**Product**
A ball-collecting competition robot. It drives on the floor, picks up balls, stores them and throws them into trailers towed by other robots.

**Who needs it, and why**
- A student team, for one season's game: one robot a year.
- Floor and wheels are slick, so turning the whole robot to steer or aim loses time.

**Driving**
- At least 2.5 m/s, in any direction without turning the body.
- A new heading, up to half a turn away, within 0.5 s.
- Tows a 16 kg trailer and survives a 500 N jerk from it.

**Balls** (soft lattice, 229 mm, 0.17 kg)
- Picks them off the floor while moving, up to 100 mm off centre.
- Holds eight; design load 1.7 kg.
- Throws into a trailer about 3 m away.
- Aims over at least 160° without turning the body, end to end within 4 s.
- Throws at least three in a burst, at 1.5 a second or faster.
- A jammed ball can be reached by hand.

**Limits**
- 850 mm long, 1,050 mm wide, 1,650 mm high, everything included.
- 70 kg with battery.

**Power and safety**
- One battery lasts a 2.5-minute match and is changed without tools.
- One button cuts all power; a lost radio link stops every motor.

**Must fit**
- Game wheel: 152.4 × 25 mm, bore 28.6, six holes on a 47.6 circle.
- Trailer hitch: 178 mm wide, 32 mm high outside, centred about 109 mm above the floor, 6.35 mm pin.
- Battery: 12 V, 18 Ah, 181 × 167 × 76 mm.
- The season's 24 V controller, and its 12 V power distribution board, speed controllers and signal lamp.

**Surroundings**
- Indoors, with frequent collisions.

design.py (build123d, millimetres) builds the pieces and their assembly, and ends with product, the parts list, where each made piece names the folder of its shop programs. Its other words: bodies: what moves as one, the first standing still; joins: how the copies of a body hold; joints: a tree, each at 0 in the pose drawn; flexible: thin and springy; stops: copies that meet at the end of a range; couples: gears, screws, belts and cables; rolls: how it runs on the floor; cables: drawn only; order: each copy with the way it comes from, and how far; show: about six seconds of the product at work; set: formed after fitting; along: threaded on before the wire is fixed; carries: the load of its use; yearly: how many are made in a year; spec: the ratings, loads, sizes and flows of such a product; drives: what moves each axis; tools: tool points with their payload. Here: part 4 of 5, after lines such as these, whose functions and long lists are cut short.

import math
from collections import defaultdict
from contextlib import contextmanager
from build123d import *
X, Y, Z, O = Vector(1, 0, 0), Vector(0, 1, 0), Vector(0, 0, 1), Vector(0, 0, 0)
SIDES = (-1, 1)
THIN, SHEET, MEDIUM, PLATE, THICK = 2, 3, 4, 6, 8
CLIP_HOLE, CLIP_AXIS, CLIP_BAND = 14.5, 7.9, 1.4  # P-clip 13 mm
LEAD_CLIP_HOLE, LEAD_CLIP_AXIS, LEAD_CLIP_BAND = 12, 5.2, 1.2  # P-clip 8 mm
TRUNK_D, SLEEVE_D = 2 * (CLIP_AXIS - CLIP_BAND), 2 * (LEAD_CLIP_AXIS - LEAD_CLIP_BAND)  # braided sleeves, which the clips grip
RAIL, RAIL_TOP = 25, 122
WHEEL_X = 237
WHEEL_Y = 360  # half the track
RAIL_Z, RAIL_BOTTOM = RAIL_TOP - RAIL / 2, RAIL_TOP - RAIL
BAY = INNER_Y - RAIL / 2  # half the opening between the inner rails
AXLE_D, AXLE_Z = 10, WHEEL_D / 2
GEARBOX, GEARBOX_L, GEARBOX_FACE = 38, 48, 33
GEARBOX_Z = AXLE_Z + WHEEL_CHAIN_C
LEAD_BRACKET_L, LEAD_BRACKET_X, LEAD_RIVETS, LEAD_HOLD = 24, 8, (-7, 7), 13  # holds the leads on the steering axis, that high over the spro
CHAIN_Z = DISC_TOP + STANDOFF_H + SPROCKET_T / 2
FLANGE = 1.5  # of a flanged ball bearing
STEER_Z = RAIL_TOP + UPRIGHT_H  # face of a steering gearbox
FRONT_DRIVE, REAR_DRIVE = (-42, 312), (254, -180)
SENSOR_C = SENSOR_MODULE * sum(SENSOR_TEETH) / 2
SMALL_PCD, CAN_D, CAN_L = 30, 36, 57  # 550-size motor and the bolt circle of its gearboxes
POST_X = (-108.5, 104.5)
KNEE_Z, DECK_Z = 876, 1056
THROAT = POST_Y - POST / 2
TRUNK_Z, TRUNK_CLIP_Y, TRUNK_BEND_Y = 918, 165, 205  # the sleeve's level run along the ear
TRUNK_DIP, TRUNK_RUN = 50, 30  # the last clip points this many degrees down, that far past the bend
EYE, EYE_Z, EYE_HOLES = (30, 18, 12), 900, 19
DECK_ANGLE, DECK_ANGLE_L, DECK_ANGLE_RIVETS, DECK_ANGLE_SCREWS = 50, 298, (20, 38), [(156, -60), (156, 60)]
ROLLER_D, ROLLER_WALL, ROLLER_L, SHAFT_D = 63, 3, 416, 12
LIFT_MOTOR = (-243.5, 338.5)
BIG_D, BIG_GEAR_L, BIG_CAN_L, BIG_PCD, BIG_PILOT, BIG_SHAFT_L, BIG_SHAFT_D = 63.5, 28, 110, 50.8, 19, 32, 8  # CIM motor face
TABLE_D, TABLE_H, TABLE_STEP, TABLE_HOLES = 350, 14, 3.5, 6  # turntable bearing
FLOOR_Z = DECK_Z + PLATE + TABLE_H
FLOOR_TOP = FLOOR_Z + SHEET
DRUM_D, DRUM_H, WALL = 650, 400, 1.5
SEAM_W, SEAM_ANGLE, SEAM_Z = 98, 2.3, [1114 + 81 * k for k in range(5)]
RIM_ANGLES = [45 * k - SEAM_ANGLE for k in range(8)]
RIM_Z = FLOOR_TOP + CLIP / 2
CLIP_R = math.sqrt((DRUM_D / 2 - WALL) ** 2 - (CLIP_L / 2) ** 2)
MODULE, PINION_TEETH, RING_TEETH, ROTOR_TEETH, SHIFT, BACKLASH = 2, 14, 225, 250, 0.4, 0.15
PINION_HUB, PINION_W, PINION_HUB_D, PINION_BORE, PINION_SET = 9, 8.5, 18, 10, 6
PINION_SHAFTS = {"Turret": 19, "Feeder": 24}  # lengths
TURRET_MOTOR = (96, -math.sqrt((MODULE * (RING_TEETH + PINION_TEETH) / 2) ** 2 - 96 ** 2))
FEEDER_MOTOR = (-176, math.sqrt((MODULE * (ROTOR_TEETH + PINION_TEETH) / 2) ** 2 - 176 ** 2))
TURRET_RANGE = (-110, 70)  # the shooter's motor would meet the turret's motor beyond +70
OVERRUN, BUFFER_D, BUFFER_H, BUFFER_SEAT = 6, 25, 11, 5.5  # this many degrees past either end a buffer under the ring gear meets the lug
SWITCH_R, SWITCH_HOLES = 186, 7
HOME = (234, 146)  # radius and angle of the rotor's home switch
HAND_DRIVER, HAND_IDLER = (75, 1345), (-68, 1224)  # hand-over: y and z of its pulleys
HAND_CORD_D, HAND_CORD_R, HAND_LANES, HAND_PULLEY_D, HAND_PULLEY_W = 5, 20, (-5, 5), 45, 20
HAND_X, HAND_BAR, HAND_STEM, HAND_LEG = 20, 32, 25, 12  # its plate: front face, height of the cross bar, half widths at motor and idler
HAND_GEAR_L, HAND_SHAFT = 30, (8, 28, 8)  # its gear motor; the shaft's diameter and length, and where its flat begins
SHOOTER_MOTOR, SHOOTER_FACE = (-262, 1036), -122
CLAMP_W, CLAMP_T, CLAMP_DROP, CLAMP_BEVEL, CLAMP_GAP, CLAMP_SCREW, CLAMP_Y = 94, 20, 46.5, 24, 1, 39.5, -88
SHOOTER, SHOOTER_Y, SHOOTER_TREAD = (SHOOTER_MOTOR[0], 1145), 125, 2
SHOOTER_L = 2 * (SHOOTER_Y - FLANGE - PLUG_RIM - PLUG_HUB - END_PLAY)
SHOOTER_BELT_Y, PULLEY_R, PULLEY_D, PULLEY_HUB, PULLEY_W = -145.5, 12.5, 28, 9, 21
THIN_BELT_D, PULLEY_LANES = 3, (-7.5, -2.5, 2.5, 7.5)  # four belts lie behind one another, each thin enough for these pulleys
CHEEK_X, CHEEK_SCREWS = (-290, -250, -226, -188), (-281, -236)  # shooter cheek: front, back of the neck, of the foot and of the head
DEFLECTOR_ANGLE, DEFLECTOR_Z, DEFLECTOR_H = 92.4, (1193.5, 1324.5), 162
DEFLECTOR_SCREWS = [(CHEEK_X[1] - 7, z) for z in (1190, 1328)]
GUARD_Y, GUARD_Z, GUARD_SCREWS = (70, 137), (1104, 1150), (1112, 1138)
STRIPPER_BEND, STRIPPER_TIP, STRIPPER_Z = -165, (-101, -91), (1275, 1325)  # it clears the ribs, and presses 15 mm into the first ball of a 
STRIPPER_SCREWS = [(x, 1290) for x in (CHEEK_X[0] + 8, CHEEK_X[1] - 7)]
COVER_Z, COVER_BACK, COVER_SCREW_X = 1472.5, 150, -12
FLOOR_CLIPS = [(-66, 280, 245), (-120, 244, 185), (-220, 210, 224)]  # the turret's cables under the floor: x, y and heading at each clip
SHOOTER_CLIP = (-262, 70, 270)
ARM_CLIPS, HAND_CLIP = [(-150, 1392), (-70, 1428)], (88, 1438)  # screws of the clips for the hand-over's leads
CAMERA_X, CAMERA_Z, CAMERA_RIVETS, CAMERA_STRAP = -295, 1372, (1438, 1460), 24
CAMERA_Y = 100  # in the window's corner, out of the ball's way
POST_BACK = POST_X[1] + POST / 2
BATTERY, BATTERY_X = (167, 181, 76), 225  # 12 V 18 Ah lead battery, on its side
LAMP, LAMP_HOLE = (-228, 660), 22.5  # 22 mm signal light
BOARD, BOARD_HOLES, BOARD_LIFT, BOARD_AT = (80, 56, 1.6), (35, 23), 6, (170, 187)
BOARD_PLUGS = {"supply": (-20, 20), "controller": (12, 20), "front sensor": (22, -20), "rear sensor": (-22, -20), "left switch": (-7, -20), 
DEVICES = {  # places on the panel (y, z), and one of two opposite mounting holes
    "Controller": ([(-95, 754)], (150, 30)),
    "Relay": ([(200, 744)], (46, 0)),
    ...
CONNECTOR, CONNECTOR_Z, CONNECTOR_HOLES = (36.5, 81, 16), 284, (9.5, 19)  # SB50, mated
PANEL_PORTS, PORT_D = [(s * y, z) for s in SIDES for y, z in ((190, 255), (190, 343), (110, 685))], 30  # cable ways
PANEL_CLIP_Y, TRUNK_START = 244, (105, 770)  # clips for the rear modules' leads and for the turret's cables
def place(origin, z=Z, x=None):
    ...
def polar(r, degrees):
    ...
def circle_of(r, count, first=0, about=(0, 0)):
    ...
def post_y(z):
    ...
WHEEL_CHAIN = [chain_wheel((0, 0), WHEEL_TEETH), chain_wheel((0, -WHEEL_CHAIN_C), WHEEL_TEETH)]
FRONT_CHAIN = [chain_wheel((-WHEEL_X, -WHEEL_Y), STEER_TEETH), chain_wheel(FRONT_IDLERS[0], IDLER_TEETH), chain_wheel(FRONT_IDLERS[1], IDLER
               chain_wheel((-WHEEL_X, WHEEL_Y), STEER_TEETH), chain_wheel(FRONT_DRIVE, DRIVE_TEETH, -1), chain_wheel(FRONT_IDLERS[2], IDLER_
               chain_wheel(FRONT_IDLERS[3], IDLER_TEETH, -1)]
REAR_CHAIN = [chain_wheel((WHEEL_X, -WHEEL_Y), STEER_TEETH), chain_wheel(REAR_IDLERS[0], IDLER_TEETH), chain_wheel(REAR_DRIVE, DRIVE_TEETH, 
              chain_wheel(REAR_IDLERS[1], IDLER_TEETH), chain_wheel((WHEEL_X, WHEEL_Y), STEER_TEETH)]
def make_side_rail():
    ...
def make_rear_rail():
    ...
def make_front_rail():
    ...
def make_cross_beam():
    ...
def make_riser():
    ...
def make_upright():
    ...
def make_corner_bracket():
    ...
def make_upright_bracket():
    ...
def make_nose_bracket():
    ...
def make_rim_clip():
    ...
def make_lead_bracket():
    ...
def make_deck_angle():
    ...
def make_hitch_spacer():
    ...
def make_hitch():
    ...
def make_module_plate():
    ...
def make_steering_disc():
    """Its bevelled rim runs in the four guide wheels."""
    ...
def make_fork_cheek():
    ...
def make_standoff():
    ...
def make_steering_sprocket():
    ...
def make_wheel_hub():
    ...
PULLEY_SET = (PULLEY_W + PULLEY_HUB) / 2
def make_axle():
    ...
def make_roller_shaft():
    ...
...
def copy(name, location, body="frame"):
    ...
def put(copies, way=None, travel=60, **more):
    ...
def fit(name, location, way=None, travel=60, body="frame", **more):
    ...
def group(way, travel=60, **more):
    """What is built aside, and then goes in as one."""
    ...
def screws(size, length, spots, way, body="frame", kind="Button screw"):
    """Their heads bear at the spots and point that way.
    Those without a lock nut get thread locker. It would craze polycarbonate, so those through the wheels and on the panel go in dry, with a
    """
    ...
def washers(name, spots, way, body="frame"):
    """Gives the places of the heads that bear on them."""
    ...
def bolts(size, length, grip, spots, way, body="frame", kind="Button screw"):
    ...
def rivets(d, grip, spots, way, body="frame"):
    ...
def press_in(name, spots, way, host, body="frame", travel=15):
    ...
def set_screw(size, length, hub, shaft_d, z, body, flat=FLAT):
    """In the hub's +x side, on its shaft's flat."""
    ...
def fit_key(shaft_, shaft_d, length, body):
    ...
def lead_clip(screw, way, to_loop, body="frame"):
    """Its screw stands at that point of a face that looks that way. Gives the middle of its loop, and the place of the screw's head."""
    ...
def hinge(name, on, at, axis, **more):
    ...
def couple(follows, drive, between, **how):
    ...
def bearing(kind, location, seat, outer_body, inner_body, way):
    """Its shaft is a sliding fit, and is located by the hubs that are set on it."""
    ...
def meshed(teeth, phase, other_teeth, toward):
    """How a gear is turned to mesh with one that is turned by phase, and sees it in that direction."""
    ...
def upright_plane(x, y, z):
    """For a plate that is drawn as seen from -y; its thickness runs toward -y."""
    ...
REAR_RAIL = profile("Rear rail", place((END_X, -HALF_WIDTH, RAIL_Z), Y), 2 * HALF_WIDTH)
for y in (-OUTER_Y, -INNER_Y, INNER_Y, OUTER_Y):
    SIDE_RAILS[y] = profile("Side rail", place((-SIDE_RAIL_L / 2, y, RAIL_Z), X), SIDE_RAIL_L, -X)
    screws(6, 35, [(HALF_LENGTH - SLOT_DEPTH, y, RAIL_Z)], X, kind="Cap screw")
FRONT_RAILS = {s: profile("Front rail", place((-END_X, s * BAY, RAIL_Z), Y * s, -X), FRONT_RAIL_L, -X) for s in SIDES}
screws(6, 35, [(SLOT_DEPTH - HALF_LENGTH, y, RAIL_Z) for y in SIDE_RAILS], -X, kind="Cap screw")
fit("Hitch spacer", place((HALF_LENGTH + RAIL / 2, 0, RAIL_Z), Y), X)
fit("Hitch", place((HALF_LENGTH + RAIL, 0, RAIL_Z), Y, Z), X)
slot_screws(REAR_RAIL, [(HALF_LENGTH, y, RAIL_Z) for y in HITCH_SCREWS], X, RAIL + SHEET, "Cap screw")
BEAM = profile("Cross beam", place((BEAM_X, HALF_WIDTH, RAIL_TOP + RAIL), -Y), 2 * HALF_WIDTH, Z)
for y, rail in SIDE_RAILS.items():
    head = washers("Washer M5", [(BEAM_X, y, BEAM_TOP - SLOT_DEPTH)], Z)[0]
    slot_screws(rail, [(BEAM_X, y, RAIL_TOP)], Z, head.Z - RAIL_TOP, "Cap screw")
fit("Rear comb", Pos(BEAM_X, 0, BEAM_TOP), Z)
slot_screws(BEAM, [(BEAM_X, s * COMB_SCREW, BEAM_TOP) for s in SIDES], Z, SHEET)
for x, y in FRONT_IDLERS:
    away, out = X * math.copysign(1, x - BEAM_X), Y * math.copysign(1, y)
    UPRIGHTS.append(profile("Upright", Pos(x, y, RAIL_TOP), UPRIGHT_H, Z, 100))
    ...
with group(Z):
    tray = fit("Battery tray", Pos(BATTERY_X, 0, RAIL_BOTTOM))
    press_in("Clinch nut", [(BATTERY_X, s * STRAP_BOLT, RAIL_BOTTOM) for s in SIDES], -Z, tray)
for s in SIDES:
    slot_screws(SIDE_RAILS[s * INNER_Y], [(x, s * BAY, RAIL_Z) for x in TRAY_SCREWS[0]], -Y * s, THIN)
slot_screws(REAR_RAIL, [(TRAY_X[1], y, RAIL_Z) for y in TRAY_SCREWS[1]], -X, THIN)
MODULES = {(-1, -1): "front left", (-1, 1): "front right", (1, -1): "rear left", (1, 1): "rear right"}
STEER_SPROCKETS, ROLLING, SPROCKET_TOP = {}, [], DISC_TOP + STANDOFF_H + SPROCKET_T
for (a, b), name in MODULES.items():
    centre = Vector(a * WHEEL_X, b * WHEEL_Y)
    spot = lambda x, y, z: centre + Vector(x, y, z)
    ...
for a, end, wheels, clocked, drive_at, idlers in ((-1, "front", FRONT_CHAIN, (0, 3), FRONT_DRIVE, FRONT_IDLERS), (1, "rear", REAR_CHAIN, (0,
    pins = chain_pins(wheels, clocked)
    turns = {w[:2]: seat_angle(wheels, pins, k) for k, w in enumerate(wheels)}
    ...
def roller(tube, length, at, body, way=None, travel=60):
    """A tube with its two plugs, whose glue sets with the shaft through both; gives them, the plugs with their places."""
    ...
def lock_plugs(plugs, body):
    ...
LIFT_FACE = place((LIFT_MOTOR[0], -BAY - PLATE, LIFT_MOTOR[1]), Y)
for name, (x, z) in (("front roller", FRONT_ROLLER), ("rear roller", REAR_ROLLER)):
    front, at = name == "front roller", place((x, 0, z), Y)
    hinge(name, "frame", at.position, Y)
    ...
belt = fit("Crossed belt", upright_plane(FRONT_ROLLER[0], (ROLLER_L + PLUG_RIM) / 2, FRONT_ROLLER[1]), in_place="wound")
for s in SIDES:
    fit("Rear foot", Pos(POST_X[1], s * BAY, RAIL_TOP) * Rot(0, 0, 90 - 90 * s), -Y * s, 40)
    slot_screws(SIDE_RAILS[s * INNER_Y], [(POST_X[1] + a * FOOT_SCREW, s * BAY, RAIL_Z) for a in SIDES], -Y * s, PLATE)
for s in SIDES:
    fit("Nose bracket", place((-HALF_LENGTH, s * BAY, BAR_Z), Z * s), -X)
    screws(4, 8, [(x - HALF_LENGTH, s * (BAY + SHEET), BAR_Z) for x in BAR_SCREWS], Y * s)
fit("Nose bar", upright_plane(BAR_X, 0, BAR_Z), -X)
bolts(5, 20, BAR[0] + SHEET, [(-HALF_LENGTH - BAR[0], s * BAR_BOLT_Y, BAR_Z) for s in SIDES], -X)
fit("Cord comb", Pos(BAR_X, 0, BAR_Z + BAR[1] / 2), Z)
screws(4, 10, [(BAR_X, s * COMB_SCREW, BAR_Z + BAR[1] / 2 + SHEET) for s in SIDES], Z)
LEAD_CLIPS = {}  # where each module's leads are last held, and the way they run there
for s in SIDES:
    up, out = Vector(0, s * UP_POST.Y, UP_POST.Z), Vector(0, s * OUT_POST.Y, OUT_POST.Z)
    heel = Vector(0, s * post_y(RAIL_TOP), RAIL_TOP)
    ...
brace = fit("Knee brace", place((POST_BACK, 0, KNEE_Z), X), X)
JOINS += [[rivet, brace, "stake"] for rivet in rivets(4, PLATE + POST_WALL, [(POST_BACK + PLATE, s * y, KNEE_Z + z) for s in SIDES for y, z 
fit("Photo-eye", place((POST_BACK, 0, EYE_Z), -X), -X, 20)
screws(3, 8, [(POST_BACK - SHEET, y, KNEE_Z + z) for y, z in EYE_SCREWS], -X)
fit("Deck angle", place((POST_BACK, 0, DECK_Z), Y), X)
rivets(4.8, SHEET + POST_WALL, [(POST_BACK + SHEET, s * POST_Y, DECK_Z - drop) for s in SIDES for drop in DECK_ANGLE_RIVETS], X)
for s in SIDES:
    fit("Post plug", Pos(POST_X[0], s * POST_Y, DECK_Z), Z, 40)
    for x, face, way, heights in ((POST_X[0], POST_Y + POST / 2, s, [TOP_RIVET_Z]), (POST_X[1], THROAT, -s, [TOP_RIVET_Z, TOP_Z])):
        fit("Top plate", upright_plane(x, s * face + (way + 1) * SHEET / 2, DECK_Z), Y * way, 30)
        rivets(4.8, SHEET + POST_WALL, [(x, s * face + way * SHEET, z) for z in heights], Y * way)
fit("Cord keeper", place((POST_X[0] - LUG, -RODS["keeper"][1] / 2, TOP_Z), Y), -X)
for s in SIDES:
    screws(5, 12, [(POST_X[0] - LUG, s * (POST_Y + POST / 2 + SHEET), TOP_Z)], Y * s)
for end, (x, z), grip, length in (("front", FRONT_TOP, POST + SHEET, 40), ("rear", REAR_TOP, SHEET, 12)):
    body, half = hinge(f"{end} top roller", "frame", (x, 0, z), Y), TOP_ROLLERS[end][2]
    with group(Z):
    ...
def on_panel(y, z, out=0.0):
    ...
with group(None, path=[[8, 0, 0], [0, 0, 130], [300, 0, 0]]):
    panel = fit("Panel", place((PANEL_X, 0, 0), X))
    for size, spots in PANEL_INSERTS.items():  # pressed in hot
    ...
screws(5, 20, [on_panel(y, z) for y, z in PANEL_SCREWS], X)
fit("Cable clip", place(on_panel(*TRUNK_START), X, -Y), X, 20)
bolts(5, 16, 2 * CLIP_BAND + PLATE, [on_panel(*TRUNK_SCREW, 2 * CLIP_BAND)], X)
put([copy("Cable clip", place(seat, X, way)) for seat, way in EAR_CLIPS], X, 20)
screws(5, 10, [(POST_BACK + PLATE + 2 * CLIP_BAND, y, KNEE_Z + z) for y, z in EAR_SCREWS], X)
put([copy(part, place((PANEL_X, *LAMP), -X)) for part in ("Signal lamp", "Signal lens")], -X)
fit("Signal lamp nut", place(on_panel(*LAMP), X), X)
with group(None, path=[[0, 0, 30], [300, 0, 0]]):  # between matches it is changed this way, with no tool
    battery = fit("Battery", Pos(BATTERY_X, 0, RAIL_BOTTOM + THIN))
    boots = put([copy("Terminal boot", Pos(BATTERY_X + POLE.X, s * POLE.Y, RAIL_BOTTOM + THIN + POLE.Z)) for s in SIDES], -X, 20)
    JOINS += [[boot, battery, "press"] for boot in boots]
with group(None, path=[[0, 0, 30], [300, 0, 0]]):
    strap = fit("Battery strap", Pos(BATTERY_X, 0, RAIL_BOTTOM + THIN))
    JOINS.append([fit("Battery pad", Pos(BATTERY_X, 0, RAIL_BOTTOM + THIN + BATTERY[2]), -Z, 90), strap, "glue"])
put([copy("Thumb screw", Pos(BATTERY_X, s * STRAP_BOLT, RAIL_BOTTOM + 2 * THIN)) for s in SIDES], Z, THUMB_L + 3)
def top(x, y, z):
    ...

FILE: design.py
def pinion_drive(name, xy, face_z, hub_z, on, teeth, box, way):
    """A small gear motor under a plate, and its pinion above it."""
    face = Pos(top(*xy, face_z))
    body = hinge(f"{name.lower()} motor", on, face.position, Z)
    turn = Rot(0, 0, meshed(teeth, 0, PINION_TEETH, math.degrees(math.atan2(xy[1], xy[0]))))
    with group(-Z, 40):
        motor = put([copy(f"{name} gearbox", face, on), copy(f"{name} motor shaft", face * turn, body), copy(f"{name} gearbox ring", face, on),
                     copy(f"{name} motor", face * Pos(0, 0, -sum(box[:3])), on)])
        fit_key(face * turn, PINION_BORE, PINION_SHAFTS[name], body)
    screws(4, way[0], [top(x, y, face_z + way[1]) for x, y in circle_of(SMALL_PCD / 2, 4, 45, xy)], Z, on)
    hub_ = Pos(top(*xy, hub_z)) * turn
    with group(Z, 30):
        pinion = fit("Pinion", hub_, body=body)
        set_screw(PINION[8], 4, hub_ * Rot(0, 0, 180), PINION_BORE, PINION_SET, body, 0)
    return body, pinion, motor


def motor_plug(can, tail, back, side):
    """Tied to that side of a motor on the turret, whose can ends at tail; back is the way it points. Gives the plug's middle."""
    middle = tail - back * CAN_L / 2
    plug_ = fit("Motor plug", place(middle - side * MOTOR_PLUG_X, back, -side), side, 15, TURRET)
    tie = fit("Motor tie", place(middle, back, -side), body=TURRET, in_place="tied")
    JOINS.extend([tie, held, "tie"] for held in (can, plug_))
    return middle - side * MOTOR_PLUG_X


def turntable(z, on, moves):
    put([copy("Turntable inner ring", Pos(top(0, 0, z)), on), copy("Turntable outer ring", Pos(top(0, 0, z)), moves)], Z)
    screws(4, 16, [top(x, y, z + TABLE_RING) for x, y in INNER_RING_SCREWS], Z, on, "Sunk screw")


DECK_TOP, ROTOR_Z = DECK_Z + PLATE, FLOOR_TOP + TABLE_H
TURRET = hinge("turret", "frame", top(0, 0, FLOOR_Z), Z, range=list(TURRET_RANGE))
fit("Deck", Pos(top(0, 0, DECK_Z)), Z)
screws(4, 16, [top(x, y, DECK_TOP) for x, y in PLUG_SCREWS], Z, kind="Sunk screw")
screws(5, 10, [(x, y, DECK_Z - SHEET) for x, y in DECK_ANGLE_SCREWS], -Z)
turntable(DECK_TOP, "frame", TURRET)
put([copy("Limit switch", Pos(top(0, s * SWITCH_R, DECK_TOP)) * Rot(0, 0, 90 - 90 * s)) for s in SIDES], Z)
screws(3, 12, [top(x, y, DECK_TOP + 6) for x, y in SWITCH_SCREWS], Z)
motor_body, pinion, motor = pinion_drive("Turret", TURRET_MOTOR, DECK_Z, FLOOR_Z - 0.5 - PINION_W - PINION_HUB, "frame", RING_TEETH, TURRET_GEARBOX, (12, PLATE))
# RS-555, 7750 rpm, through 45 and 225:14 at 65 %. The peak is its stall (0.206 N m, 15 A), so it can stand on a buffer: 6 N m on the key, 110 MPa in the shaft.
# A limit switch brakes it within 4.5 of the 6 degrees before the buffer.
DRIVES.append({"joint": TURRET, "by": motor[:2], "rated": 33, "peak": 97, "speed": 64})

with group(Z, 140):
    floor = fit("Drum floor", Pos(top(0, 0, FLOOR_Z)), body=TURRET)
    press_in("Clinch nut", [top(x, y, FLOOR_Z) for x, y in INNER_RING_SCREWS], -Z, floor, TURRET)
    for a in RIM_ANGLES:
        inward = Vector(*polar(-1, a))
        with group(Z, 30):
            clip = fit("Rim clip", place(top(*polar(CLIP_R, a), FLOOR_TOP), inward.cross(Z), inward), body=TURRET)
            press_in("Clinch nut", [top(*polar(CLIP_R - SHEET, a), RIM_Z)], inward, clip, TURRET)
    rivets(4, 2 * SHEET, [top(x, y, FLOOR_Z) for x, y in CLIP_RIVETS], -Z, TURRET)
    put([copy("Cable clip", place(top(x, y, FLOOR_Z), -Z, (*polar(1, heading + 90), 0)), TURRET) for x, y, heading in FLOOR_CLIPS], -Z, 20)
    bolts(5, 12, 2 * CLIP_BAND + SHEET, [top(x, y, FLOOR_Z - 2 * CLIP_BAND) for x, y in CLIP_SCREWS], -Z, TURRET)
    bolts(4, 12, 2 * LEAD_CLIP_BAND + SHEET, lead_clip(top(*SHOOTER_CLIP_SCREW, FLOOR_Z), -Z, Vector(*polar(1, SHOOTER_CLIP[2] - 90)), TURRET)[1:], -Z, TURRET)
    fit("Home switch", Pos(top(*polar(*HOME), FLOOR_TOP)) * Rot(0, 0, HOME[1] - 90), Z, 20, TURRET)
    screws(3, 10, [top(x, y, FLOOR_TOP + 6) for x, y in HOME_SCREWS], Z, TURRET)
    ring = fit("Ring gear", Pos(top(0, 0, FLOOR_Z - THICK)), -Z, body=TURRET)
    bolts(5, 20, THICK + SHEET, [top(x, y, FLOOR_Z - THICK) for x, y in RING_SCREWS], -Z, TURRET, "Cap screw")
    put([copy("Stop buffer", place(top(x, y, FLOOR_Z - THICK), -Z), TURRET) for x, y in BUFFERS], -Z, 20)
    bolts(5, 25, BUFFER_SEAT + THICK + SHEET, [top(x, y, FLOOR_Z - THICK - BUFFER_SEAT) for x, y in BUFFERS], -Z, TURRET, "Cap screw")
    JOINS.append([fit("Grommet", Pos(top(*CAMERA_PORT, FLOOR_TOP)), Z, 20, TURRET), floor, "snap"])
    JOINS.append([fit("Magnet", Pos(top(*polar(SWITCH_R, -sum(TURRET_RANGE) / 2), FLOOR_Z - MAGNET_H)), -Z, 20, TURRET), floor, "glue"])
screws(4, 10, [top(x, y, FLOOR_TOP) for x, y in OUTER_RING_SCREWS], Z, TURRET)
couple(motor_body, TURRET, [pinion, ring], ratio=-RING_TEETH / PINION_TEETH)

SHOOT = hinge("shooter", TURRET, top(SHOOTER[0], 0, SHOOTER[1]), -Y)
face = place(top(SHOOTER_MOTOR[0], SHOOTER_FACE, SHOOTER_MOTOR[1]), -Y)
hinge("shooter motor", TURRET, face.position, -Y)
clamp = upright_plane(*top(SHOOTER_MOTOR[0], CLAMP_Y + CLAMP_T / 2, SHOOTER_MOTOR[1]))
with group(-Z):
    saddle = fit("Clamp saddle", clamp, body=TURRET)
    motor = put([copy("Shooter motor", face, TURRET), copy("Shooter motor shaft", face, "shooter motor")], -Z, 50)
    cap = fit("Clamp cap", clamp, -Z, 50, TURRET)
    screws(5, 50, [top(x, y, FLOOR_Z) for x, y in CLAMP_SCREWS], Z, TURRET, "Cap screw")
screws(5, 12, [top(x, y, FLOOR_TOP) for x, y in CLAMP_MOUNTS], Z, TURRET, "Cap screw")
JOINS += [[saddle, motor[0], "clamp"], [cap, motor[0], "clamp"]]
# CIM, direct, run up along a ramp that keeps within the belts' grip. The ball leaves 8 degrees upward at 4 to 8 m/s, and falls to a trailer's rim about 3 m out
DRIVES.append({"joint": SHOOT, "by": motor, "rated": 0.33, "peak": 0.45, "speed": 31800})

FEED = hinge("feeder", TURRET, top(0, 0, ROTOR_Z), Z)
turntable(FLOOR_TOP, TURRET, FEED)
motor_body, pinion, feeder_motor = pinion_drive("Feeder", FEEDER_MOTOR, FLOOR_Z, ROTOR_Z - 1.5 - PINION_HUB, TURRET, ROTOR_TEETH, FEEDER_GEARBOX, (8, SHEET))
FEEDER_TAIL = top(*FEEDER_MOTOR, FLOOR_Z - sum(FEEDER_GEARBOX[:3]) - CAN_L)
FEEDER_PLUG = motor_plug(feeder_motor[3], FEEDER_TAIL, -Z, Y)
with group(Z):
    rotor = fit("Feeder rotor", Pos(top(0, 0, ROTOR_Z)), body=FEED)
    fit("Rotor trim", Pos(top(0, 0, ROTOR_Z)), body=FEED, in_place="wound")
    JOINS.append([fit("Magnet", Pos(top(*polar(*HOME), ROTOR_Z)), -Z, 15, FEED), rotor, "press"])
    put([copy("Feeder rib", Pos(top(0, 0, ROTOR_Z + ROTOR_T)) * at, FEED) for at in RIB_PLACES], Z)
    bolts(4, 16, ROTOR_T + SHEET, [top(x, y, ROTOR_Z) for x, y in RIB_BOLTS], -Z, FEED)
screws(4, 12, [top(x, y, ROTOR_Z + ROTOR_T) for x, y in OUTER_RING_SCREWS], Z, FEED)
couple(motor_body, FEED, [pinion, rotor], ratio=-ROTOR_TEETH / PINION_TEETH)
# RS-555, through 16 and 250:14 at 70 %; the peak is its stall. It feeds two balls a second
DRIVES.append({"joint": FEED, "by": feeder_motor[:2], "rated": 13, "peak": 39, "speed": 163})

at = place(top(SHOOTER[0], 0, SHOOTER[1]), Y)
for s in SIDES:
    with group(Z):
        cheek = fit("Shooter cheek", upright_plane(*top(SHOOTER[0], s * (SHOOTER_Y + THICK / 2) + THICK / 2, SHOOTER[1])), body=TURRET)
        bearing("F6901", place(top(SHOOTER[0], s * (SHOOTER_Y - FLANGE), SHOOTER[1]), Y * s), cheek, TURRET, SHOOT, -Y * s)
screws(4, 12, [top(x, y, FLOOR_Z) for x, y in SHOOTER_FEET], -Z, TURRET)
with group(-X, 100):
    tube, plugs = roller("Shooter tube", SHOOTER_L, at, SHOOT)
    JOINS.append([fit("Shooter tread", at * Pos(0, 0, -SHOOTER_L / 2), body=SHOOT, in_place="wound"), tube, "glue"])
fit("Shooter shaft", at, -Y, 320, SHOOT)
lock_plugs(plugs, SHOOT)
pulleys = []
for piece, (x, z), body, d, length, way in (("Shooter motor pulley", SHOOTER_MOTOR, "shooter motor", BIG_SHAFT_D, 8, Y), ("Shooter pulley", SHOOTER, SHOOT, SHAFT_D, 6, -Y)):
    hub = place(top(x, SHOOTER_BELT_Y, z), way)
    pulleys.append(fit(piece, hub, -Y, 35, body))
    set_screw(4, length, hub, d, PULLEY_SET, body)  # the motor's shaft has a keyway in place of the flat
for belt in put([copy("Shooter belt", upright_plane(*top(SHOOTER_MOTOR[0], SHOOTER_BELT_Y + y, SHOOTER_MOTOR[1])), TURRET) for y in PULLEY_LANES], in_place="threaded"):
    couple("shooter motor", SHOOT, pulleys, belt=belt)
fit("Roller guard", place(top(CHEEK_X[2], 0, 0), X), X, 20, TURRET)
screws(4, 10, [top(CHEEK_X[2] + SHEET, SHOOTER_Y + THICK / 2, z) for z in GUARD_SCREWS], X, TURRET)
fit("Stripper", Pos(top(0, 0, STRIPPER_Z[0])), Y, 30, TURRET)
screws(4, 10, [top(x, SHEET - SHOOTER_Y, z) for x, z in STRIPPER_SCREWS], Y, TURRET, "Sunk screw")
fit("Deflector", Pos(top(0, 0, DEFLECTOR_MID)), X, 30, TURRET)
screws(4, 8, [top(x, SHOOTER_Y - THIN, z) for x, z in DEFLECTOR_SCREWS], -Y, TURRET)
with group(Z):
    hood = fit("Hood", Pos(top(0, 0, 0)) * HOOD_AT, body=TURRET)
    JOINS.append([fit("Hood lining", Pos(top(0, 0, 0)) * HOOD_AT, -Z, 30, TURRET), hood, "glue"])
for s in SIDES:
    screws(4, 8, [top(x, s * (SHOOTER_Y - THIN), z) for x, z in HOOD_BOLTS], -Y * s, TURRET)

HAND = hinge("hand-over", TURRET, top(0, *HAND_DRIVER), X)
HAND_TAIL = top(HAND_X + PLATE + HAND_GEAR_L + CAN_L, *HAND_DRIVER)
face, hub = place(top(HAND_X + PLATE, *HAND_DRIVER), -X, Z), place(top(0, *HAND_DRIVER), X, -Z)
idler_body = hinge("hand-over idler", TURRET, top(0, *HAND_IDLER), X)
with group(Z, 280):
    fit("Hand-over plate", place(top(HAND_X, 0, 0), X), body=TURRET)
    motor = put([copy("Hand-over gearbox", face, TURRET), copy("Hand-over shaft", face * Rot(0, 0, 180), HAND), copy("Hand-over motor", face * Pos(0, 0, -HAND_GEAR_L) * Rot(0, 0, 90), TURRET)], X, 40)
    screws(4, 12, [top(HAND_X, y, z) for y, z in HAND_MOTOR_SCREWS], -X, TURRET)
    HAND_PLUG = motor_plug(motor[2], HAND_TAIL, X, Z)
    pulley = fit("Hand-over pulley", hub, -X, 30, HAND)
    set_screw(4, 6, hub, HAND_SHAFT[0], HAND_SET, HAND)
    fit("Idler stud", place(top(HAND_X, *HAND_IDLER), -X), -X, 30, TURRET)
    screws(5, 12, [top(HAND_X + PLATE, *HAND_IDLER)], X, TURRET)
    fit("Stud spacer", place(top(HAND_X, *HAND_IDLER), -X), -X, 40, TURRET)
    with group(-X, 40):
        idler = fit("Hand-over idler", place(top(0, *HAND_IDLER), X), body=idler_body)
        for s in SIDES:
            bearing("6800", place(top(s * HAND_PULLEY_W / 2, *HAND_IDLER), -X * s), idler, idler_body, TURRET, X * s)
    screws(5, 8, washers("Large washer", [top(HAND_X - STUD_L, *HAND_IDLER)], -X, TURRET), -X, TURRET)
    for cord in put([copy("Hand-over cord", place(top(x, *HAND_DRIVER), X), TURRET) for x in HAND_LANES], in_place="wound"):
        couple(idler_body, HAND, [idler, pulley], belt=cord)
screws(4, 16, [top(HAND_X + PLATE, y, z) for y, z in HAND_SCREWS], X, TURRET, "Cap screw")
# RS-555 through 9 at 80 %: the cords run at 1.8 m/s, and pull 25 N rated and 70 at stall. A ball takes 25 to 50
DRIVES.append({"joint": HAND, "by": motor[:2], "rated": 0.5, "peak": 1.4, "speed": 5160})
ARM_WAY, DRUM_CLIPS = (Vector(ARM_CLIPS[1][0], 0, ARM_CLIPS[1][1]) - Vector(ARM_CLIPS[0][0], 0, ARM_CLIPS[0][1])).normalized(), []
for screw, way, to_loop in [(top(STRIPPER_SCREWS[0][0], SHOOTER_Y + THICK, STRIPPER_SCREWS[0][1]), Y, X), *[(top(x, SHOOTER_Y + THICK, z), Y, Y.cross(ARM_WAY)) for x, z in ARM_CLIPS],
                            (top(HAND_X + PLATE, *HAND_CLIP), X, -Z)]:
    middle, head = lead_clip(screw, way, to_loop, TURRET)
    screws(4, 8, [head], way, TURRET)
    DRUM_CLIPS.append(middle)

with group(Z, DRUM_H):
    fit("Drum wall", Pos(top(0, 0, FLOOR_Z)), body=TURRET)
    fit("Seam strip", Pos(top(0, 0, FLOOR_Z)), X, 30, TURRET)
    for s in SIDES:
        bolts(5, 12, 2 * WALL, [top(*polar(DRUM_D / 2 + WALL, s * SEAM_ANGLE), z) for z in SEAM_Z], Vector(*polar(1, s * SEAM_ANGLE)), TURRET)
    with group(X, 30):
        bracket = fit("Camera bracket", Pos(top(-CAMERA_R, 0, COVER_Z)), body=TURRET)
        press_in("Clinch nut", [top(*BRACKET_NUT, COVER_Z - THIN)], -Z, bracket, TURRET)
    rivets(4, round(DRUM_D / 2 - CAMERA_R + THIN, 2), [top(-DRUM_D / 2, 0, z) for z in CAMERA_RIVETS], -X, TURRET)
for k, a in enumerate(RIM_ANGLES):
    screws(4, 8 if k else 10, [top(*polar(DRUM_D / 2 + WALL * (k == 0), a), RIM_Z)], Vector(*polar(1, a)), TURRET)
out = Vector(*polar(1, DEFLECTOR_ANGLE))
heads = washers("Washer", [top(*polar(DRUM_D / 2, DEFLECTOR_ANGLE), z) for z in DEFLECTOR_Z], out, TURRET)
bolts(6, 16, WASHERS["Washer"][2] + DRUM_D / 2 - DEFLECTOR_R + THIN, heads, out, TURRET)
fit("Drum cover", Pos(top(0, 0, COVER_Z)), Z, 30, TURRET)
screws(4, 8, [top(x, y, COVER_Z + WALL) for x, y in COVER_SCREWS + [BRACKET_NUT]], Z, TURRET)
fit("Camera", Pos(top(CAMERA_X, CAMERA_Y, COVER_Z)), body=TURRET, path=[[HAND_HOLES[0][0] - CAMERA_X, 0, 0], [0, 0, 120]])
screws(6, 10, washers("Washer", [top(CAMERA_X, CAMERA_Y, COVER_Z + WALL)], Z, TURRET), Z, TURRET)


# ======== Cables
# Rails: battery 12 V, 18 Ah -> connector -> main breaker 120 A (its button is the stop: it cuts everything) -> distribution board, on 13 mm2.
#   12 V, 40 A breakers, 3.3 mm2: four large speed controllers (wheel motors, 11 A), small ones for elevator and shooter (25 A)
#   12 V, 30 A breakers, 3.3 mm2: small speed controllers for front and rear steering (11 A)
#   12 V, 20 A breakers, 3.3 mm2: small speed controllers for turret and feeder, relay for the hand-over (5 A; these three motors stall at 15 A)
#   12 V, 20 A breakers, 0.8 mm2: digital breakout (which feeds the signal lamp; sensor board, whose JST VH plug takes 0.33 to 1.25 mm2
#   24 V 1 A: controller;  12 V 2 A: wireless bridge;  5 V 3 A: camera
# Signals: controller -> breakout -> a PWM lead to each speed controller and a lead to the relay; each stops its motor when the pulses or the radio link fail.
#   The encoders of the wheels, the turret and the feeder.
#   Steering potentiometers and turret limit switches -> sensor board -> controller; camera and bridge -> controller.
#   No axis has a brake; the speed controllers of turret and feeder are set to short their motors at neutral.
# The breakers guard the wires and limit no current. The controller cuts a motor whose encoder or potentiometer has stood still under power for a second.
#   A wiper that is open reads zero, outside the steering's range, and stops that drive.
# Storing: elevator and hand-over pass one ball into the pocket beside the bore, and the rotor steps 72 degrees.
#   Shooting: the rotor turns the other way; the elevator runs only while the rotor stands.
# The frame carries no current. On the panel and along posts, rails and sleeves the cables are tied every 150 mm; the ties are left out
CABLES = []
RED, DARK, GREY = "red rubber", "black rubber", "grey rubber"


def carried(way):
    """A body's name says what carries the points after it."""
    bodies, points, body = [], [], "frame"
    for item in way:
        if isinstance(item, str):
            body = item
        else:
            bodies.append(body)
            points.append(Vector(item))
    return bodies, points


def eased(d, way):
    """Straight runs between the points, with bends of 3.2 diameters; gives stations of body, point and direction."""
    bodies, points = carried(way)
    for k in range(len(points) - 2, 0, -1):
        if (points[k] - points[k - 1]).get_angle(points[k + 1] - points[k]) < 0.1:
            del bodies[k], points[k]
    runs = [b - a for a, b in zip(points, points[1:])]
    stations = [(bodies[0], points[0], runs[0].normalized())]
    for p, body, a, b in zip(points[1:], bodies[1:], runs, runs[1:]):
        back = min(max(3.2 * d * math.tan(math.radians(a.get_angle(b)) / 2), d), 0.499 * a.length * (1 + (a is runs[0])), 0.499 * b.length * (1 + (b is runs[-1])))
        stations += [(body, p - a.normalized() * back, a.normalized()), (body, p + b.normalized() * back, b.normalized())]
    return stations + [(bodies[-1], points[-1], runs[-1].normalized())]


def hanging(first, last, *way):
    """The stations of a free loop, which leaves and arrives in those directions."""
    bodies, points = carried(way)
    return list(zip(bodies, points, [first, *((b - a).normalized() for a, b in zip(points, points[2:])), last]))


def cable(d, finish, *way):
    """A list in the way is a stretch of ready stations, which the cable enters and leaves in line. Gives all its stations."""
    stations, loose, straight = [], [], 3 * d
    for item in way:
        if isinstance(item, list):
            (body, start, into), (last_body, end, out) = item[0], item[-1]
            stations += eased(d, [*loose, body, start - into * straight, start]) + item
            loose = [last_body, end, end + out * straight]
        else:
            loose.append(item)
    stations += eased(d, loose)
    kept = [t for t, after in zip(stations, stations[1:] + [None]) if after is None or (t[1] - after[1]).length > 0.5]
    CABLES.append({"d": d, "finish": finish, "through": [[body, [round(v, 2) for v in p], [round(v, 4) for v in way]] for body, p, way in kept]})
    return kept


def braid(d, *way):
    """A braided sleeve. Gives the stretch of a lead that lies in it, at a radius and an angle from its middle."""
    stations = cable(d, DARK, *way)

    def strand(r, degrees):
        side, stretch = X + Y / 100, []
        for body, p, along in stations:
            side = (side - along * side.dot(along)).normalized()
            u, v = polar(r, degrees)
            stretch.append((body, p + side * u + along.cross(side) * v, along))
        return stretch
    return strand


def beside(way, shift):
    return [p if isinstance(p, str) else Vector(p) + shift for p in way]


def leads(d, start, way, end):
    """Plus and minus side by side; start(k) and end(k) give the own ends of each, k = 1 and -1."""
    for k, finish in ((1, RED), (-1, DARK)):
        cable(d, finish, *start(k), *beside(way, Vector(1, 1, 1) * k * d * 0.37), *end(k))


P = on_panel
SMALL_ROWS, LARGE_ROWS = (sorted({z for _, z in DEVICES[f"{size} speed controller"][0]}) for size in ("Small", "Large"))
SMALL_IN, SMALL_OUT, LARGE_IN, LARGE_OUT, PWM_IN = 96, 164, 57, 163, 153  # their terminals, from the panel's middle
BREAKERS_Y, BREAKERS_Z, STUDS_Z, BREAKOUT_TOP, CONTROLLER_BOTTOM = 66, (467, 657), 443, 224, 711
SIGNAL_PORT, LOW_PORT, HIGH_PORT = PANEL_PORTS[-3:]
POLE_AT = lambda s: Vector(BATTERY_X + POLE.X + 5, s * POLE.Y, RAIL_BOTTOM + THIN + POLE.Z + 2)
LEAD, SIGNAL, FINE = 3, 2, 1.6
FRONT = -PLATE - 11  # the signals cross from side to side on the panel's front, so that nothing lies in the way of the battery's plug
LOOM = iter([Vector(k % 4 - 1.5, k // 4 - 1.5, (k + k // 4) % 4 - 1.5) * 2.2 for k in range(16)])  # their places in the loom


def output(y, z, lane):
    return lambda k: [P(y, z + 6 * k, 14 + k), P(lane + k, z + 6 * k, 14 + k)]


def plug(name):
    y, z = (a + b for a, b in zip(BOARD_AT, BOARD_PLUGS[name]))
    return [P(y, z, 24), P(y, z, BOARD_LIFT + BOARD[2])]


def port(s, out):
    return P(s * SIGNAL_PORT[0], SIGNAL_PORT[1], out)


def from_breakout(*way):
    """Through the left signal port, and on in the loom."""
    way = beside([port(-1, 10), port(-1, FRONT), *way], next(LOOM))
    return [Vector(way[0].X, way[0].Y, BREAKOUT_TOP), *way]


def across(out=10):
    return [port(1, FRONT), port(1, out)]


def to_rail(s, y):
    """Through the lower port, down the rear post's inner face to the rails."""
    return [P(s * LOW_PORT[0], LOW_PORT[1], 14), (POST_X[1], s * LOW_PORT[0], LOW_PORT[1]), (POST_X[1], s * (post_y(300) - 30), 300), (POST_X[1], s * y, RAIL_Z)]


def to_deck(s, z):
    """Through the upper port, up the rear post's inner face."""
    return [P(s * HIGH_PORT[0], HIGH_PORT[1], 14), (POST_X[1], s * HIGH_PORT[0], HIGH_PORT[1]), (POST_X[1], s * (THROAT - 10), KNEE_Z), (POST_X[1], s * (THROAT - 10), z)]

def up_front_post(s, z):
    """Along the inner rail, and up the front post's inner face."""
    return [(POST_X[0] + 36, s * 236, RAIL_Z + 12), (POST_X[0] + 18, s * (post_y(170) - 26), 170), (POST_X[0], s * (post_y(z) - 20), z)]


# Battery and main breaker
BREAKER_Z, CONNECTOR_TOP = DEVICES["Main breaker"][0][0][1], CONNECTOR_Z + CONNECTOR[1] / 2
for s, finish in ((1, RED), (-1, DARK)):
    cable(7, finish, POLE_AT(s), POLE_AT(s) + Z * 22, P(8 * s, 224, 9), P(8 * s, CONNECTOR_TOP - CONNECTOR[1], 9))
cable(7, RED, P(9, CONNECTOR_TOP, 10), P(9, BREAKER_Z - 35, 10))
cable(7, RED, P(-5, BREAKER_Z + 33, 19), P(12, STUDS_Z, 19))
cable(7, DARK, P(-9, CONNECTOR_TOP, 9), P(-9, CONNECTOR_TOP + 11, 9), P(-17, BREAKER_Z - 27, 41), P(-17, BREAKER_Z + 30, 41), P(-17, STUDS_Z, 27))
# Supply of the speed controllers from inside, their PWM from outside
for s in SIDES:
    for z in SMALL_ROWS:
        leads(LEAD, lambda k: [P(s * BREAKERS_Y, z + 4 * k, 14)], [], lambda k: [P(s * SMALL_IN, z + 4 * k, 14)])
    for row, z in enumerate(LARGE_ROWS):
        lane = s * (33 + 9 * row)
        leads(LEAD, lambda k: [P(lane, BREAKERS_Z[0], 16 + 3 * k), P(lane, z + 8 * k, 16 + 3 * k)], [], lambda k: [P(s * LARGE_IN, z + 8 * k, 16 + 3 * k)])
    for row, z in enumerate([z + 30 for z in LARGE_ROWS] + [z + 19 for z in SMALL_ROWS]):
        lane = s * (168 + 2.5 * row)
        start = [P(lane, BREAKOUT_TOP, 9)] if s < 0 else [*from_breakout(*across()), P(lane, 280, 9)]
        cable(SIGNAL, GREY, *start, P(lane, z, 9), P(s * PWM_IN, z, 9))
# Wheel motors and their encoders: fine-stranded silicone leads in a sleeve, which runs nearly taut from a high clip to a clip on the steering axis.
# It only twists, and is too short to reach sprocket or chain. Under that clip the leads pass the sprocket's slot to the plug beside the motor's can.
for (a, s), name in MODULES.items():
    spot, body, (clip, heading) = lambda x, y, h: Vector(a * WHEEL_X + x, s * WHEEL_Y + y, h), f"{name} steering", LEAD_CLIPS[a, s]
    held = SPROCKET_TOP + LEAD_HOLD
    strand = braid(SLEEVE_D, clip - heading * 14, clip + heading * 18, spot(0, 0, held + 20), body, spot(0, 0, held - 5))
    if a < 0:
        way = [*to_rail(s, 238), *up_front_post(s, 400), (POST_X[0] + 22, s * (post_y(430) - 18), 430), (POST_X[0] + 26, s * (post_y(462) + 15), 462)]
        signal = [*from_breakout(*[port(1, FRONT)] * (s > 0)), (POST_X[1] - 2, s * 222, 235), *beside(way[3:], Vector(-2, 0, 2.5))]
    else:
        way = [P(s * 204, 470, 14), P(s * 222, 474, 14)]
        signal = [*(from_breakout(*across()) if s > 0 else [P(-197, BREAKOUT_TOP, 9)]), P(s * 197, 280, 11), P(s * 199, 474, 11), P(s * 221, 478, 11)]
    inlet, outlet, tail = MOTOR_PLUG_Y + MOTOR_PLUG[2] / 2, MOTOR_PLUG_Y - MOTOR_PLUG[2] / 2, GEARBOX_FACE - GEARBOX_L - CAN_L - 6
    leads(LEAD, output(s * LARGE_OUT, LARGE_ROWS[a > 0], s * (204 if a > 0 else LOW_PORT[0])), way,
          lambda k: [strand(1.9, 60 * k), spot(-3, 2 * k - 22, CHAIN_Z - 3), spot(MOTOR_PLUG_X - 1, 2 * k - 30, GEARBOX_Z + 11), spot(MOTOR_PLUG_X, inlet + 10, GEARBOX_Z + 3.6 * k), spot(MOTOR_PLUG_X, inlet, GEARBOX_Z + 3.6 * k)])
    leads(LEAD, lambda k: [body, spot(MOTOR_PLUG_X, outlet, GEARBOX_Z + 3.6 * k), spot(MOTOR_PLUG_X, tail - 16 - 3 * k, GEARBOX_Z + 3.6 * k)], [], lambda k: [spot(13 * k, tail - 16 - 3 * k, GEARBOX_Z), spot(13 * k, tail, GEARBOX_Z)])
    socket = spot(ENCODER_PLUG.X, GEARBOX_FACE + ENCODER_PLUG.Z, GEARBOX_Z - ENCODER_PLUG.Y)
    cable(SIGNAL, GREY, *signal, strand(1.9, 180), spot(3, -26, CHAIN_Z - 4), spot(22, -29, socket.Z + 2), socket + Vector(20, -27, 0), socket + X * 20, socket)
# Steering motors and sensors
TAG_Z = STEER_Z - STEER_GEAR_L - CAN_L - 6
leads(LEAD, output(SMALL_OUT, SMALL_ROWS[0], 184), [*beside(to_rail(1, 234), -Y * 6), (10, 228, RAIL_Z), (FRONT_DRIVE[0], 228, RAIL_BOTTOM - 6)],
      lambda k: [(FRONT_DRIVE[0] + 13 * k, FRONT_DRIVE[1], RAIL_BOTTOM - 6), (FRONT_DRIVE[0] + 13 * k, FRONT_DRIVE[1], TAG_Z)])
leads(LEAD, output(-SMALL_OUT, SMALL_ROWS[1], -192), [P(-192, 500, 22), P(-198, 290, 22), P(-198, 270, 40), P(-190, TAG_Z + 2.5, 40)],
      lambda k: [(REAR_DRIVE[0] + 13 * k, REAR_DRIVE[1] - 20 + k, TAG_Z + 2.5), (REAR_DRIVE[0] + 13 * k, REAR_DRIVE[1] - 2.4, TAG_Z + 2.5)])
pot = Vector(FRONT_DRIVE[0] - SENSOR_C, FRONT_DRIVE[1] - 15, STEER_Z - 10)
cable(SIGNAL, GREY, pot, pot - Y * 9, (-86, 282, RAIL_TOP + 6), (-84, 245, RAIL_TOP + 6), (-66, 245, RAIL_Z + 4), P(245, RAIL_Z + 4, 6), P(215, 135, 6), P(205, 150, 24), *plug("front sensor"))
pot = Vector(REAR_DRIVE[0] - SENSOR_C, REAR_DRIVE[1] - 15, STEER_Z - 10)
cable(SIGNAL, GREY, pot, pot - Y * 9, P(pot.Y - 9, pot.Z, 32), *beside([port(-1, 32), port(-1, FRONT), *across(28)], next(LOOM)), *plug("rear sensor"))
# Elevator motor: from high on the front post, over the belt, and tied along the motor's back
along = lambda y: (LIFT_MOTOR[0] + 18, y, LIFT_MOTOR[1] + 31)
leads(LEAD, output(-SMALL_OUT, SMALL_ROWS[0], -184), [*beside([*to_rail(-1, 234), *up_front_post(-1, 445)], X * 6 + Y * 6), (POST_X[0] - 30, -post_y(445) + 20, 455), along(-BAY - 40), along(-BAY - PLATE - BIG_L - 14)],
      lambda k: [(LIFT_FACE * Rot(0, 0, 45) * Pos(BIG_LEADS[k > 0] - Z * 14)).position, (LIFT_FACE * Rot(0, 0, 45) * Pos(BIG_LEADS[k > 0])).position])
eye = Vector(POST_BACK - EYE[2] / 2, 0, EYE_Z - EYE[1] / 2)
cable(SIGNAL, GREY, *from_breakout(P(0, SIGNAL_PORT[1], FRONT)), eye - Z * 40, eye)
# Turret motor, its encoder and the limit switches
tag = top(*TURRET_MOTOR, DECK_Z - sum(TURRET_GEARBOX[:3]) - CAN_L - 6)
way = [*to_deck(-1, tag.Z - 14), (80, 10 - THROAT, tag.Z - 14), (80, -180, tag.Z - 14)]
leads(LEAD, output(-SMALL_OUT, SMALL_ROWS[2], -184), [P(-184, 620, 16), P(-150, HIGH_PORT[1], 14), *way], lambda k: [tag + Vector(13 * k, 0, -14), tag + X * 13 * k])
cable(SIGNAL, GREY, P(-205, BREAKOUT_TOP, 9), P(-205, 245, 9), P(-207, 300, 4), P(-206, 630, 4), P(-150, HIGH_PORT[1] + 4, 14), *beside(way, Vector(2.5, -2.5, 4)), tag - Z * 10, tag + Z * 2)
for s, name in zip(SIDES, ("left switch", "right switch")):
    at = top(0, s * (SWITCH_R + 8), DECK_TOP + 2.5)
    cable(SIGNAL, GREY, at, at + Y * s * 6, at + Vector(0, s * 6, -14), (50, s * 170, DECK_Z - 6), (68, s * 150, DECK_Z - 6), (80, s * 146, 990), (84, s * 114, 975), *beside(to_deck(s, 960)[:1:-1], Vector(6, 0, -5)),
          P(s * 130, HIGH_PORT[1], FRONT), *beside([P(s * 130, SIGNAL_PORT[1], FRONT), *across(28)], next(LOOM)), *plug(name))
# Into the drum: all leads run in one sleeve, from the panel to the knee brace's ear. From there a loop of 740 mm hangs to the rim of the floor.
# It leaves the ear downward, so that it bends on 3.5 diameters or more over the whole range, and stays outside the tower.
# Under the floor the sleeve is held by three clips, outside the ring gear.
UNDER_Z, EAR_BEND = FLOOR_Z - CLIP_AXIS, TRUNK_BEND + X * CLIP_AXIS
TRUNK_LOOP = [(127, 278, 815), (102, 334, 748), (49, 402, 731), (-5, 446, 786), (-31, 446, 873), TURRET, (-37, 415, 958), (-42, 362, 1031)]


def under_floor(clip, run=0.0, drop=CLIP_AXIS):
    """That far on from a clip."""
    return top(*clip[:2], FLOOR_Z - drop) + Vector(*polar(run, clip[2]))


def between_clips(a, b):
    """Where the runs through them cross."""
    u, v = (Vector(*polar(1, clip[2])) for clip in (a, b))
    return under_floor(a, (under_floor(b) - under_floor(a)).cross(v).Z / u.cross(v).Z)


trunk = braid(TRUNK_D, P(TRUNK_START[0], TRUNK_START[1] - 16, CLIP_AXIS), (EAR_BEND.X, TRUNK_START[0], TRUNK_Z), EAR_BEND,
              hanging(TRUNK_WAY, Vector(*polar(1, FLOOR_CLIPS[0][2])), EAR_BEND + TRUNK_WAY * (TRUNK_RUN + 10), *TRUNK_LOOP, under_floor(FLOOR_CLIPS[0], -8)),
              *map(between_clips, FLOOR_CLIPS, FLOOR_CLIPS[1:]), under_floor(FLOOR_CLIPS[-1], 10))
TO_TRUNK, THICK_R, THIN_R = P(TRUNK_START[0], 715, 12), 3.1, 4.9  # its thick leads lie round the camera's, its thin ones round them
from_front = lambda: from_breakout(P(HIGH_PORT[0], SIGNAL_PORT[1], FRONT), P(*HIGH_PORT, FRONT), P(*HIGH_PORT, 10))
# Feeder
way = [top(-240, 198, 1044), top(-214, 226, 1036)]
leads(LEAD, output(SMALL_OUT, SMALL_ROWS[2], 184), [P(184, 620, 16), P(130, 650, 14), TO_TRUNK],
      lambda k: [trunk(THICK_R, 30 * k), *beside(way, Z * 1.6 * k), FEEDER_PLUG + Vector(3.6 * k, 0, 24 + 1.6 * k), FEEDER_PLUG + Vector(3.6 * k, 0, MOTOR_PLUG[2] / 2)])
leads(LEAD, lambda k: [TURRET, FEEDER_PLUG + Vector(3.6 * k, 0, -MOTOR_PLUG[2] / 2), FEEDER_PLUG + Vector(3.6 * k, 0, -CAN_L / 2 - 22)], [], lambda k: [FEEDER_TAIL + Vector(13 * k, 0, -22), FEEDER_TAIL + Vector(13 * k, 0, -6)])
cable(SIGNAL, GREY, *from_front(), trunk(THIN_R, 0), *beside(way, -Z * 5), FEEDER_PLUG + Vector(-13, 0, 12), FEEDER_TAIL + Vector(-13, 18, -14), FEEDER_TAIL - Z * 14, FEEDER_TAIL - Z * 4)
# Shooter
strand = braid(SLEEVE_D, TURRET, top(-240, 172, UNDER_Z), top(-240, 156, UNDER_Z), under_floor(SHOOTER_CLIP, -52, LEAD_CLIP_AXIS), under_floor(SHOOTER_CLIP, 12, LEAD_CLIP_AXIS))
end = lambda k, back: top(SHOOTER_MOTOR[0] + 22 * k, SHOOTER_FACE + BIG_CAN_L + back, SHOOTER_MOTOR[1])
leads(LEAD, output(SMALL_OUT, SMALL_ROWS[1], 194), [P(194, 626, 18), P(134, 658, 18), TO_TRUNK + X * 4], lambda k: [trunk(THICK_R, 120 + 30 * k), strand(1.9, 90 * k), end(k, 30), end(k, 0)])
# Through the grommet: hand-over, camera and home switch
rising = lambda x, y, z=FLOOR_Z + 20: [top(CAMERA_PORT[0] + x, CAMERA_PORT[1] + y, h) for h in (UNDER_Z - 6, z)]
cheek, *arm, plate = DRUM_CLIPS
strand = braid(SLEEVE_D, TURRET, rising(-3, 0, 1110)[1], rising(-3, 0, 1160)[1], cheek - Z * 50, cheek + Z * 72, arm[0] - ARM_WAY * 46, arm[1] + ARM_WAY * 22, Vector(plate.X, cheek.Y, plate.Z), plate - Y * 12)
leads(LEAD, lambda k: [P(160, 728 + 2 * k, 12)], [],
      lambda k: [trunk(THICK_R, 240 + 30 * k), *rising(-3, 1.7 * k, FLOOR_TOP + 4), strand(1.9, 90 * k), HAND_PLUG + Vector(-34, 3.6 * k - 14, 36), HAND_PLUG + Vector(-24, 3.6 * k, 0), HAND_PLUG + Vector(-MOTOR_PLUG[2] / 2, 3.6 * k, 0)])
leads(LEAD, lambda k: [TURRET, HAND_PLUG + Vector(MOTOR_PLUG[2] / 2, 3.6 * k, 0), HAND_PLUG + Vector(CAN_L / 2 + 22, 3.6 * k, 0)], [], lambda k: [HAND_TAIL + Vector(22, 13 * k, 0), HAND_TAIL + Vector(6, 13 * k, 0)])
SOCKET_Z = CAMERA_Z + 24
TO_CAMERA = [cheek + Vector(0, 8, -50), top(CAMERA_PORT[0], 146, SOCKET_Z + 4)]
socket = lambda y, back=0: top(CAMERA_X + CAMERA_BODY[1] + back, CAMERA_Y + y, SOCKET_Z)
feed = lambda y: lambda k: [P(y + 2 * k, BREAKERS_Z[1], 20)]
cable(LEAD, GREY, P(20, CONTROLLER_BOTTOM, 20), P(20, 696, 20), P(TRUNK_START[0] - 4, 700, 14), trunk(0, 0), *rising(2.5, 1.5, 1160), *beside(TO_CAMERA, X * 3), socket(-7, 23), socket(-7))
leads(FINE, lambda k: [*feed(28)(k), P(28 + 2 * k, 690, 20)], [P(TRUNK_START[0] - 8, 694, 20)],
      lambda k: [trunk(THIN_R, 120 + 60 * k), *rising(3.5 + k, -2, 1160), *beside(TO_CAMERA, Vector(k - 1, 0, -4)), socket(7 + 2 * k, 16), socket(7 + 2 * k)])
home = lambda r, z: top(*polar(HOME[0] + r, HOME[1]), FLOOR_TOP + z)
cable(SIGNAL, GREY, *from_front(), trunk(THIN_R, 240), *rising(1, -4.5, FLOOR_TOP + 12), home(36, 12), home(24, 3), home(8, 3))
# Controller, bridge, relay, breakout, lamp and sensor board
leads(FINE, feed(-30), [], lambda k: [P(-30 + 2 * k, CONTROLLER_BOTTOM, 20)])
leads(FINE, lambda k: [*feed(40)(k), P(40 + 2 * k, 672 - 2 * k, 20)], [], lambda k: [P(160, 672 - 2 * k, 20)])
leads(LEAD, lambda k: [*feed(52)(k), P(52 + 2 * k, 680, 20)], [P(80, 700, 26), P(80, 756, 26)], lambda k: [P(160, 756 - 2 * k, 26)])
cable(LEAD, GREY, P(49.5, 745, 44), P(100, 745, 44), P(120, 702, 26), P(160, 702, 26))
cable(SIGNAL, GREY, *from_breakout(*across()), P(216, 300, 5), P(216, 610, 5), P(222, 650, 40), P(222, 744, 42), P(222, 744, 33))
cable(6, GREY, P(-190, CONTROLLER_BOTTOM, 40), P(-190, 672, 40), P(-195, 615, 22), P(-213, 560, 7), P(-213, BREAKOUT_TOP, 9))
for s, last in ((-1, lambda k: [P(-150 + k, 238 + k, 13), P(-150 + k, BREAKOUT_TOP, 12)]), (1, lambda k: beside(plug("supply"), Y * k * 1.98))):
    leads(FINE, lambda k: [P(s * 56 + k, BREAKERS_Z[0], 29)], [P(s * 56, 443.5, 29), P(s * 171, 443.5, 29), P(s * 171, 238, 29)], last)
leads(FINE, lambda k: [P(-220 + k, BREAKOUT_TOP, 8)], [P(-220, 250, 5), P(-220, 600, 5), P(-236, 640, 42)], lambda k: [P(LAMP[0] + 3 * k, LAMP[1], 42), P(LAMP[0] + 3 * k, LAMP[1], LAMP_STEM - PLATE)])
cable(LEAD, GREY, P(0, CONTROLLER_BOTTOM, 42), P(0, 690, 42), P(90, 660, 42), P(90, 443, 42), P(180, 443, 42), P(182, 240, 34), *plug("controller"))


def copies(name, piece):
    return [location * piece for location in PLACES[name]]


if __name__ == "__main__":
    assembly = Compound(children=[
        *copies("Side rail", make_side_rail()),  # Side rail
        *copies("Rear rail", make_rear_rail()),  # Rear rail
        *copies("Front rail", make_front_rail()),  # Front rail
        *copies("Cross beam", make_cross_beam()),  # Cross beam
        *copies("Riser", make_riser()),  # Riser
        *copies("Upright", make_upright()),  # Upright
        *copies("Corner bracket", make_corner_bracket()),  # Corner bracket
        *copies("Upright bracket", make_upright_bracket()),  # Upright bracket
        *copies("Hitch spacer", make_hitch_spacer()),  # Hitch spacer
        *copies("Hitch", make_hitch()),  # Hitch
        *copies("Feeder rib", make_feeder_rib()),  # Feeder rib
        *copies("Module plate", make_module_plate()),  # Module plate
        *copies("Steering disc", make_steering_disc()),  # Steering disc
        *copies("Fork cheek", make_fork_cheek()),  # Fork cheek
        *copies("Standoff", make_standoff()),  # Standoff
        *copies("Wheel hub", make_wheel_hub()),  # Wheel hub
        *copies("Steering sprocket", make_steering_sprocket()),  # Steering sprocket
        *copies("Lead bracket", make_lead_bracket()),  # Lead bracket
        *copies("Axle", make_axle()),  # Axle
        *copies("Steering bracket", make_steering_bracket()),  # Steering bracket
        *copies("Rear steering plate", make_rear_steering_plate()),  # Rear steering plate
        *copies("Steering base", make_steering_base()),  # Steering base
        *copies("Pillar", make_pillar()),  # Pillar
        *copies("Idler spacer", make_idler_spacer()),  # Idler spacer
        *copies("Motor gear", make_motor_gear()),  # Motor gear
        *copies("Sensor gear", make_sensor_gear()),  # Sensor gear
        *copies("Front post", make_front_post()),  # Front post
        *copies("Rear post", make_rear_post()),  # Rear post
        *copies("Front upper post", make_front_upper_post()),  # Front upper post
        *copies("Rear upper post", make_rear_upper_post()),  # Rear upper post
        *copies("Deck angle", make_deck_angle()),  # Deck angle
        *copies("Side brace", make_side_brace()),  # Side brace
        *copies("Front foot", make_front_foot()),  # Front foot
        *copies("Rear foot", make_rear_foot()),  # Rear foot
        *copies("Splice plate", make_splice_plate()),  # Splice plate
        *copies("Knee brace", make_knee_brace()),  # Knee brace
        *copies("Top plate", make_top_plate()),  # Top plate
        *copies("Post plug", make_post_plug()),  # Post plug
        *copies("Tall nose plate", make_tall_nose_plate()),  # Tall nose plate
        *copies("Short nose plate", make_short_nose_plate()),  # Short nose plate
        *copies("Motor plate", make_motor_plate()),  # Motor plate
        *copies("Nose bracket", make_nose_bracket()),  # Nose bracket
        *copies("Intake guide", make_intake_guide()),  # Intake guide
        *copies("Nose bar", make_nose_bar()),  # Nose bar
        *copies("Cord comb", make_cord_comb()),  # Cord comb
        *copies("Rear comb", make_rear_comb()),  # Rear comb
        *copies("Roller tube", make_roller_tube()),  # Roller tube
        *copies("Roller plug", make_roller_plug()),  # Roller plug
        *copies("Roller spacer", make_roller_spacer()),  # Roller spacer
        *copies("Roller shaft", make_roller_shaft()),  # Roller shaft
        *copies("Front top roller", make_front_top_roller()),  # Front top roller
        *copies("Rear top roller", make_rear_top_roller()),  # Rear top roller
        *copies("Top spacer", make_top_spacer()),  # Top spacer
        *copies("Cord keeper", make_cord_keeper()),  # Cord keeper
        *copies("Front top axle", make_front_top_axle()),  # Front top axle
        *copies("Rear top axle", make_rear_top_axle()),  # Rear top axle
        *copies("Deck", make_deck()),  # Deck
        *copies("Ring gear", make_ring_gear()),  # Ring gear
        *copies("Pinion", make_pinion()),  # Pinion
        *copies("Drum floor", make_drum_floor()),  # Drum floor
        *copies("Rim clip", make_rim_clip()),  # Rim clip

        *copies("Drum wall", make_drum_wall()),  # Drum wall
        *copies("Seam strip", make_seam_strip()),  # Seam strip
        *copies("Feeder rotor", make_feeder_rotor()),  # Feeder rotor
        *copies("Deflector", make_deflector()),  # Deflector
        *copies("Hand-over plate", make_hand_over_plate()),  # Hand-over plate
        *copies("Hand-over pulley", make_hand_over_pulley()),  # Hand-over pulley
        *copies("Hand-over idler", make_hand_over_idler()),  # Hand-over idler
        *copies("Idler stud", make_idler_stud()),  # Idler stud
        *copies("Stud spacer", make_stud_spacer()),  # Stud spacer
        *copies("Roller guard", make_roller_guard()),  # Roller guard
        *copies("Stripper", make_stripper()),  # Stripper
        *copies("Drum cover", make_drum_cover()),  # Drum cover
        *copies("Clamp saddle", make_clamp_saddle()),  # Clamp saddle
        *copies("Clamp cap", make_clamp_cap()),  # Clamp cap
        *copies("Shooter cheek", make_shooter_cheek()),  # Shooter cheek
        *copies("Shooter tube", make_shooter_tube()),  # Shooter tube
        *copies("Shooter shaft", make_shooter_shaft()),  # Shooter shaft
        *copies("Shooter pulley", make_shooter_pulley()),  # Shooter pulley
        *copies("Shooter motor pulley", make_shooter_motor_pulley()),  # Shooter motor pulley
        *copies("Hood", make_hood()),  # Hood
        *copies("Camera bracket", make_camera_bracket()),  # Camera bracket
        *copies("Panel", make_panel()),  # Panel
        *copies("Battery tray", make_battery_tray()),  # Battery tray
        *copies("Battery strap", make_battery_strap()),  # Battery strap
        *copies("Sensor board", make_sensor_board()),  # Sensor board
        *copies("Wheel", make_wheel()),  # Wheel
        *copies("Tread", make_tread()),  # Tread
        *copies("Guide wheel", make_guide_wheel()),  # Guide wheel
        *copies("Guide bush", make_guide_bush()),  # Guide bush
        *copies("Drive gearbox", make_drive_gearbox()),  # Drive gearbox
        *copies("Drive motor", make_can()),  # Drive motor
        *copies("Drive shaft", make_output_shaft(AXLE_D, 16, 3)),  # Drive shaft
        *copies("Wheel sprocket", make_wheel_sprocket()),  # Wheel sprocket
        *copies("Wheel chain", make_chain(WHEEL_CHAIN, (0, 1))),  # Wheel chain
        *copies("Front steering chain", make_chain(FRONT_CHAIN, (0, 3))),  # Front steering chain
        *copies("Rear steering chain", make_chain(REAR_CHAIN, (0, 4))),  # Rear steering chain
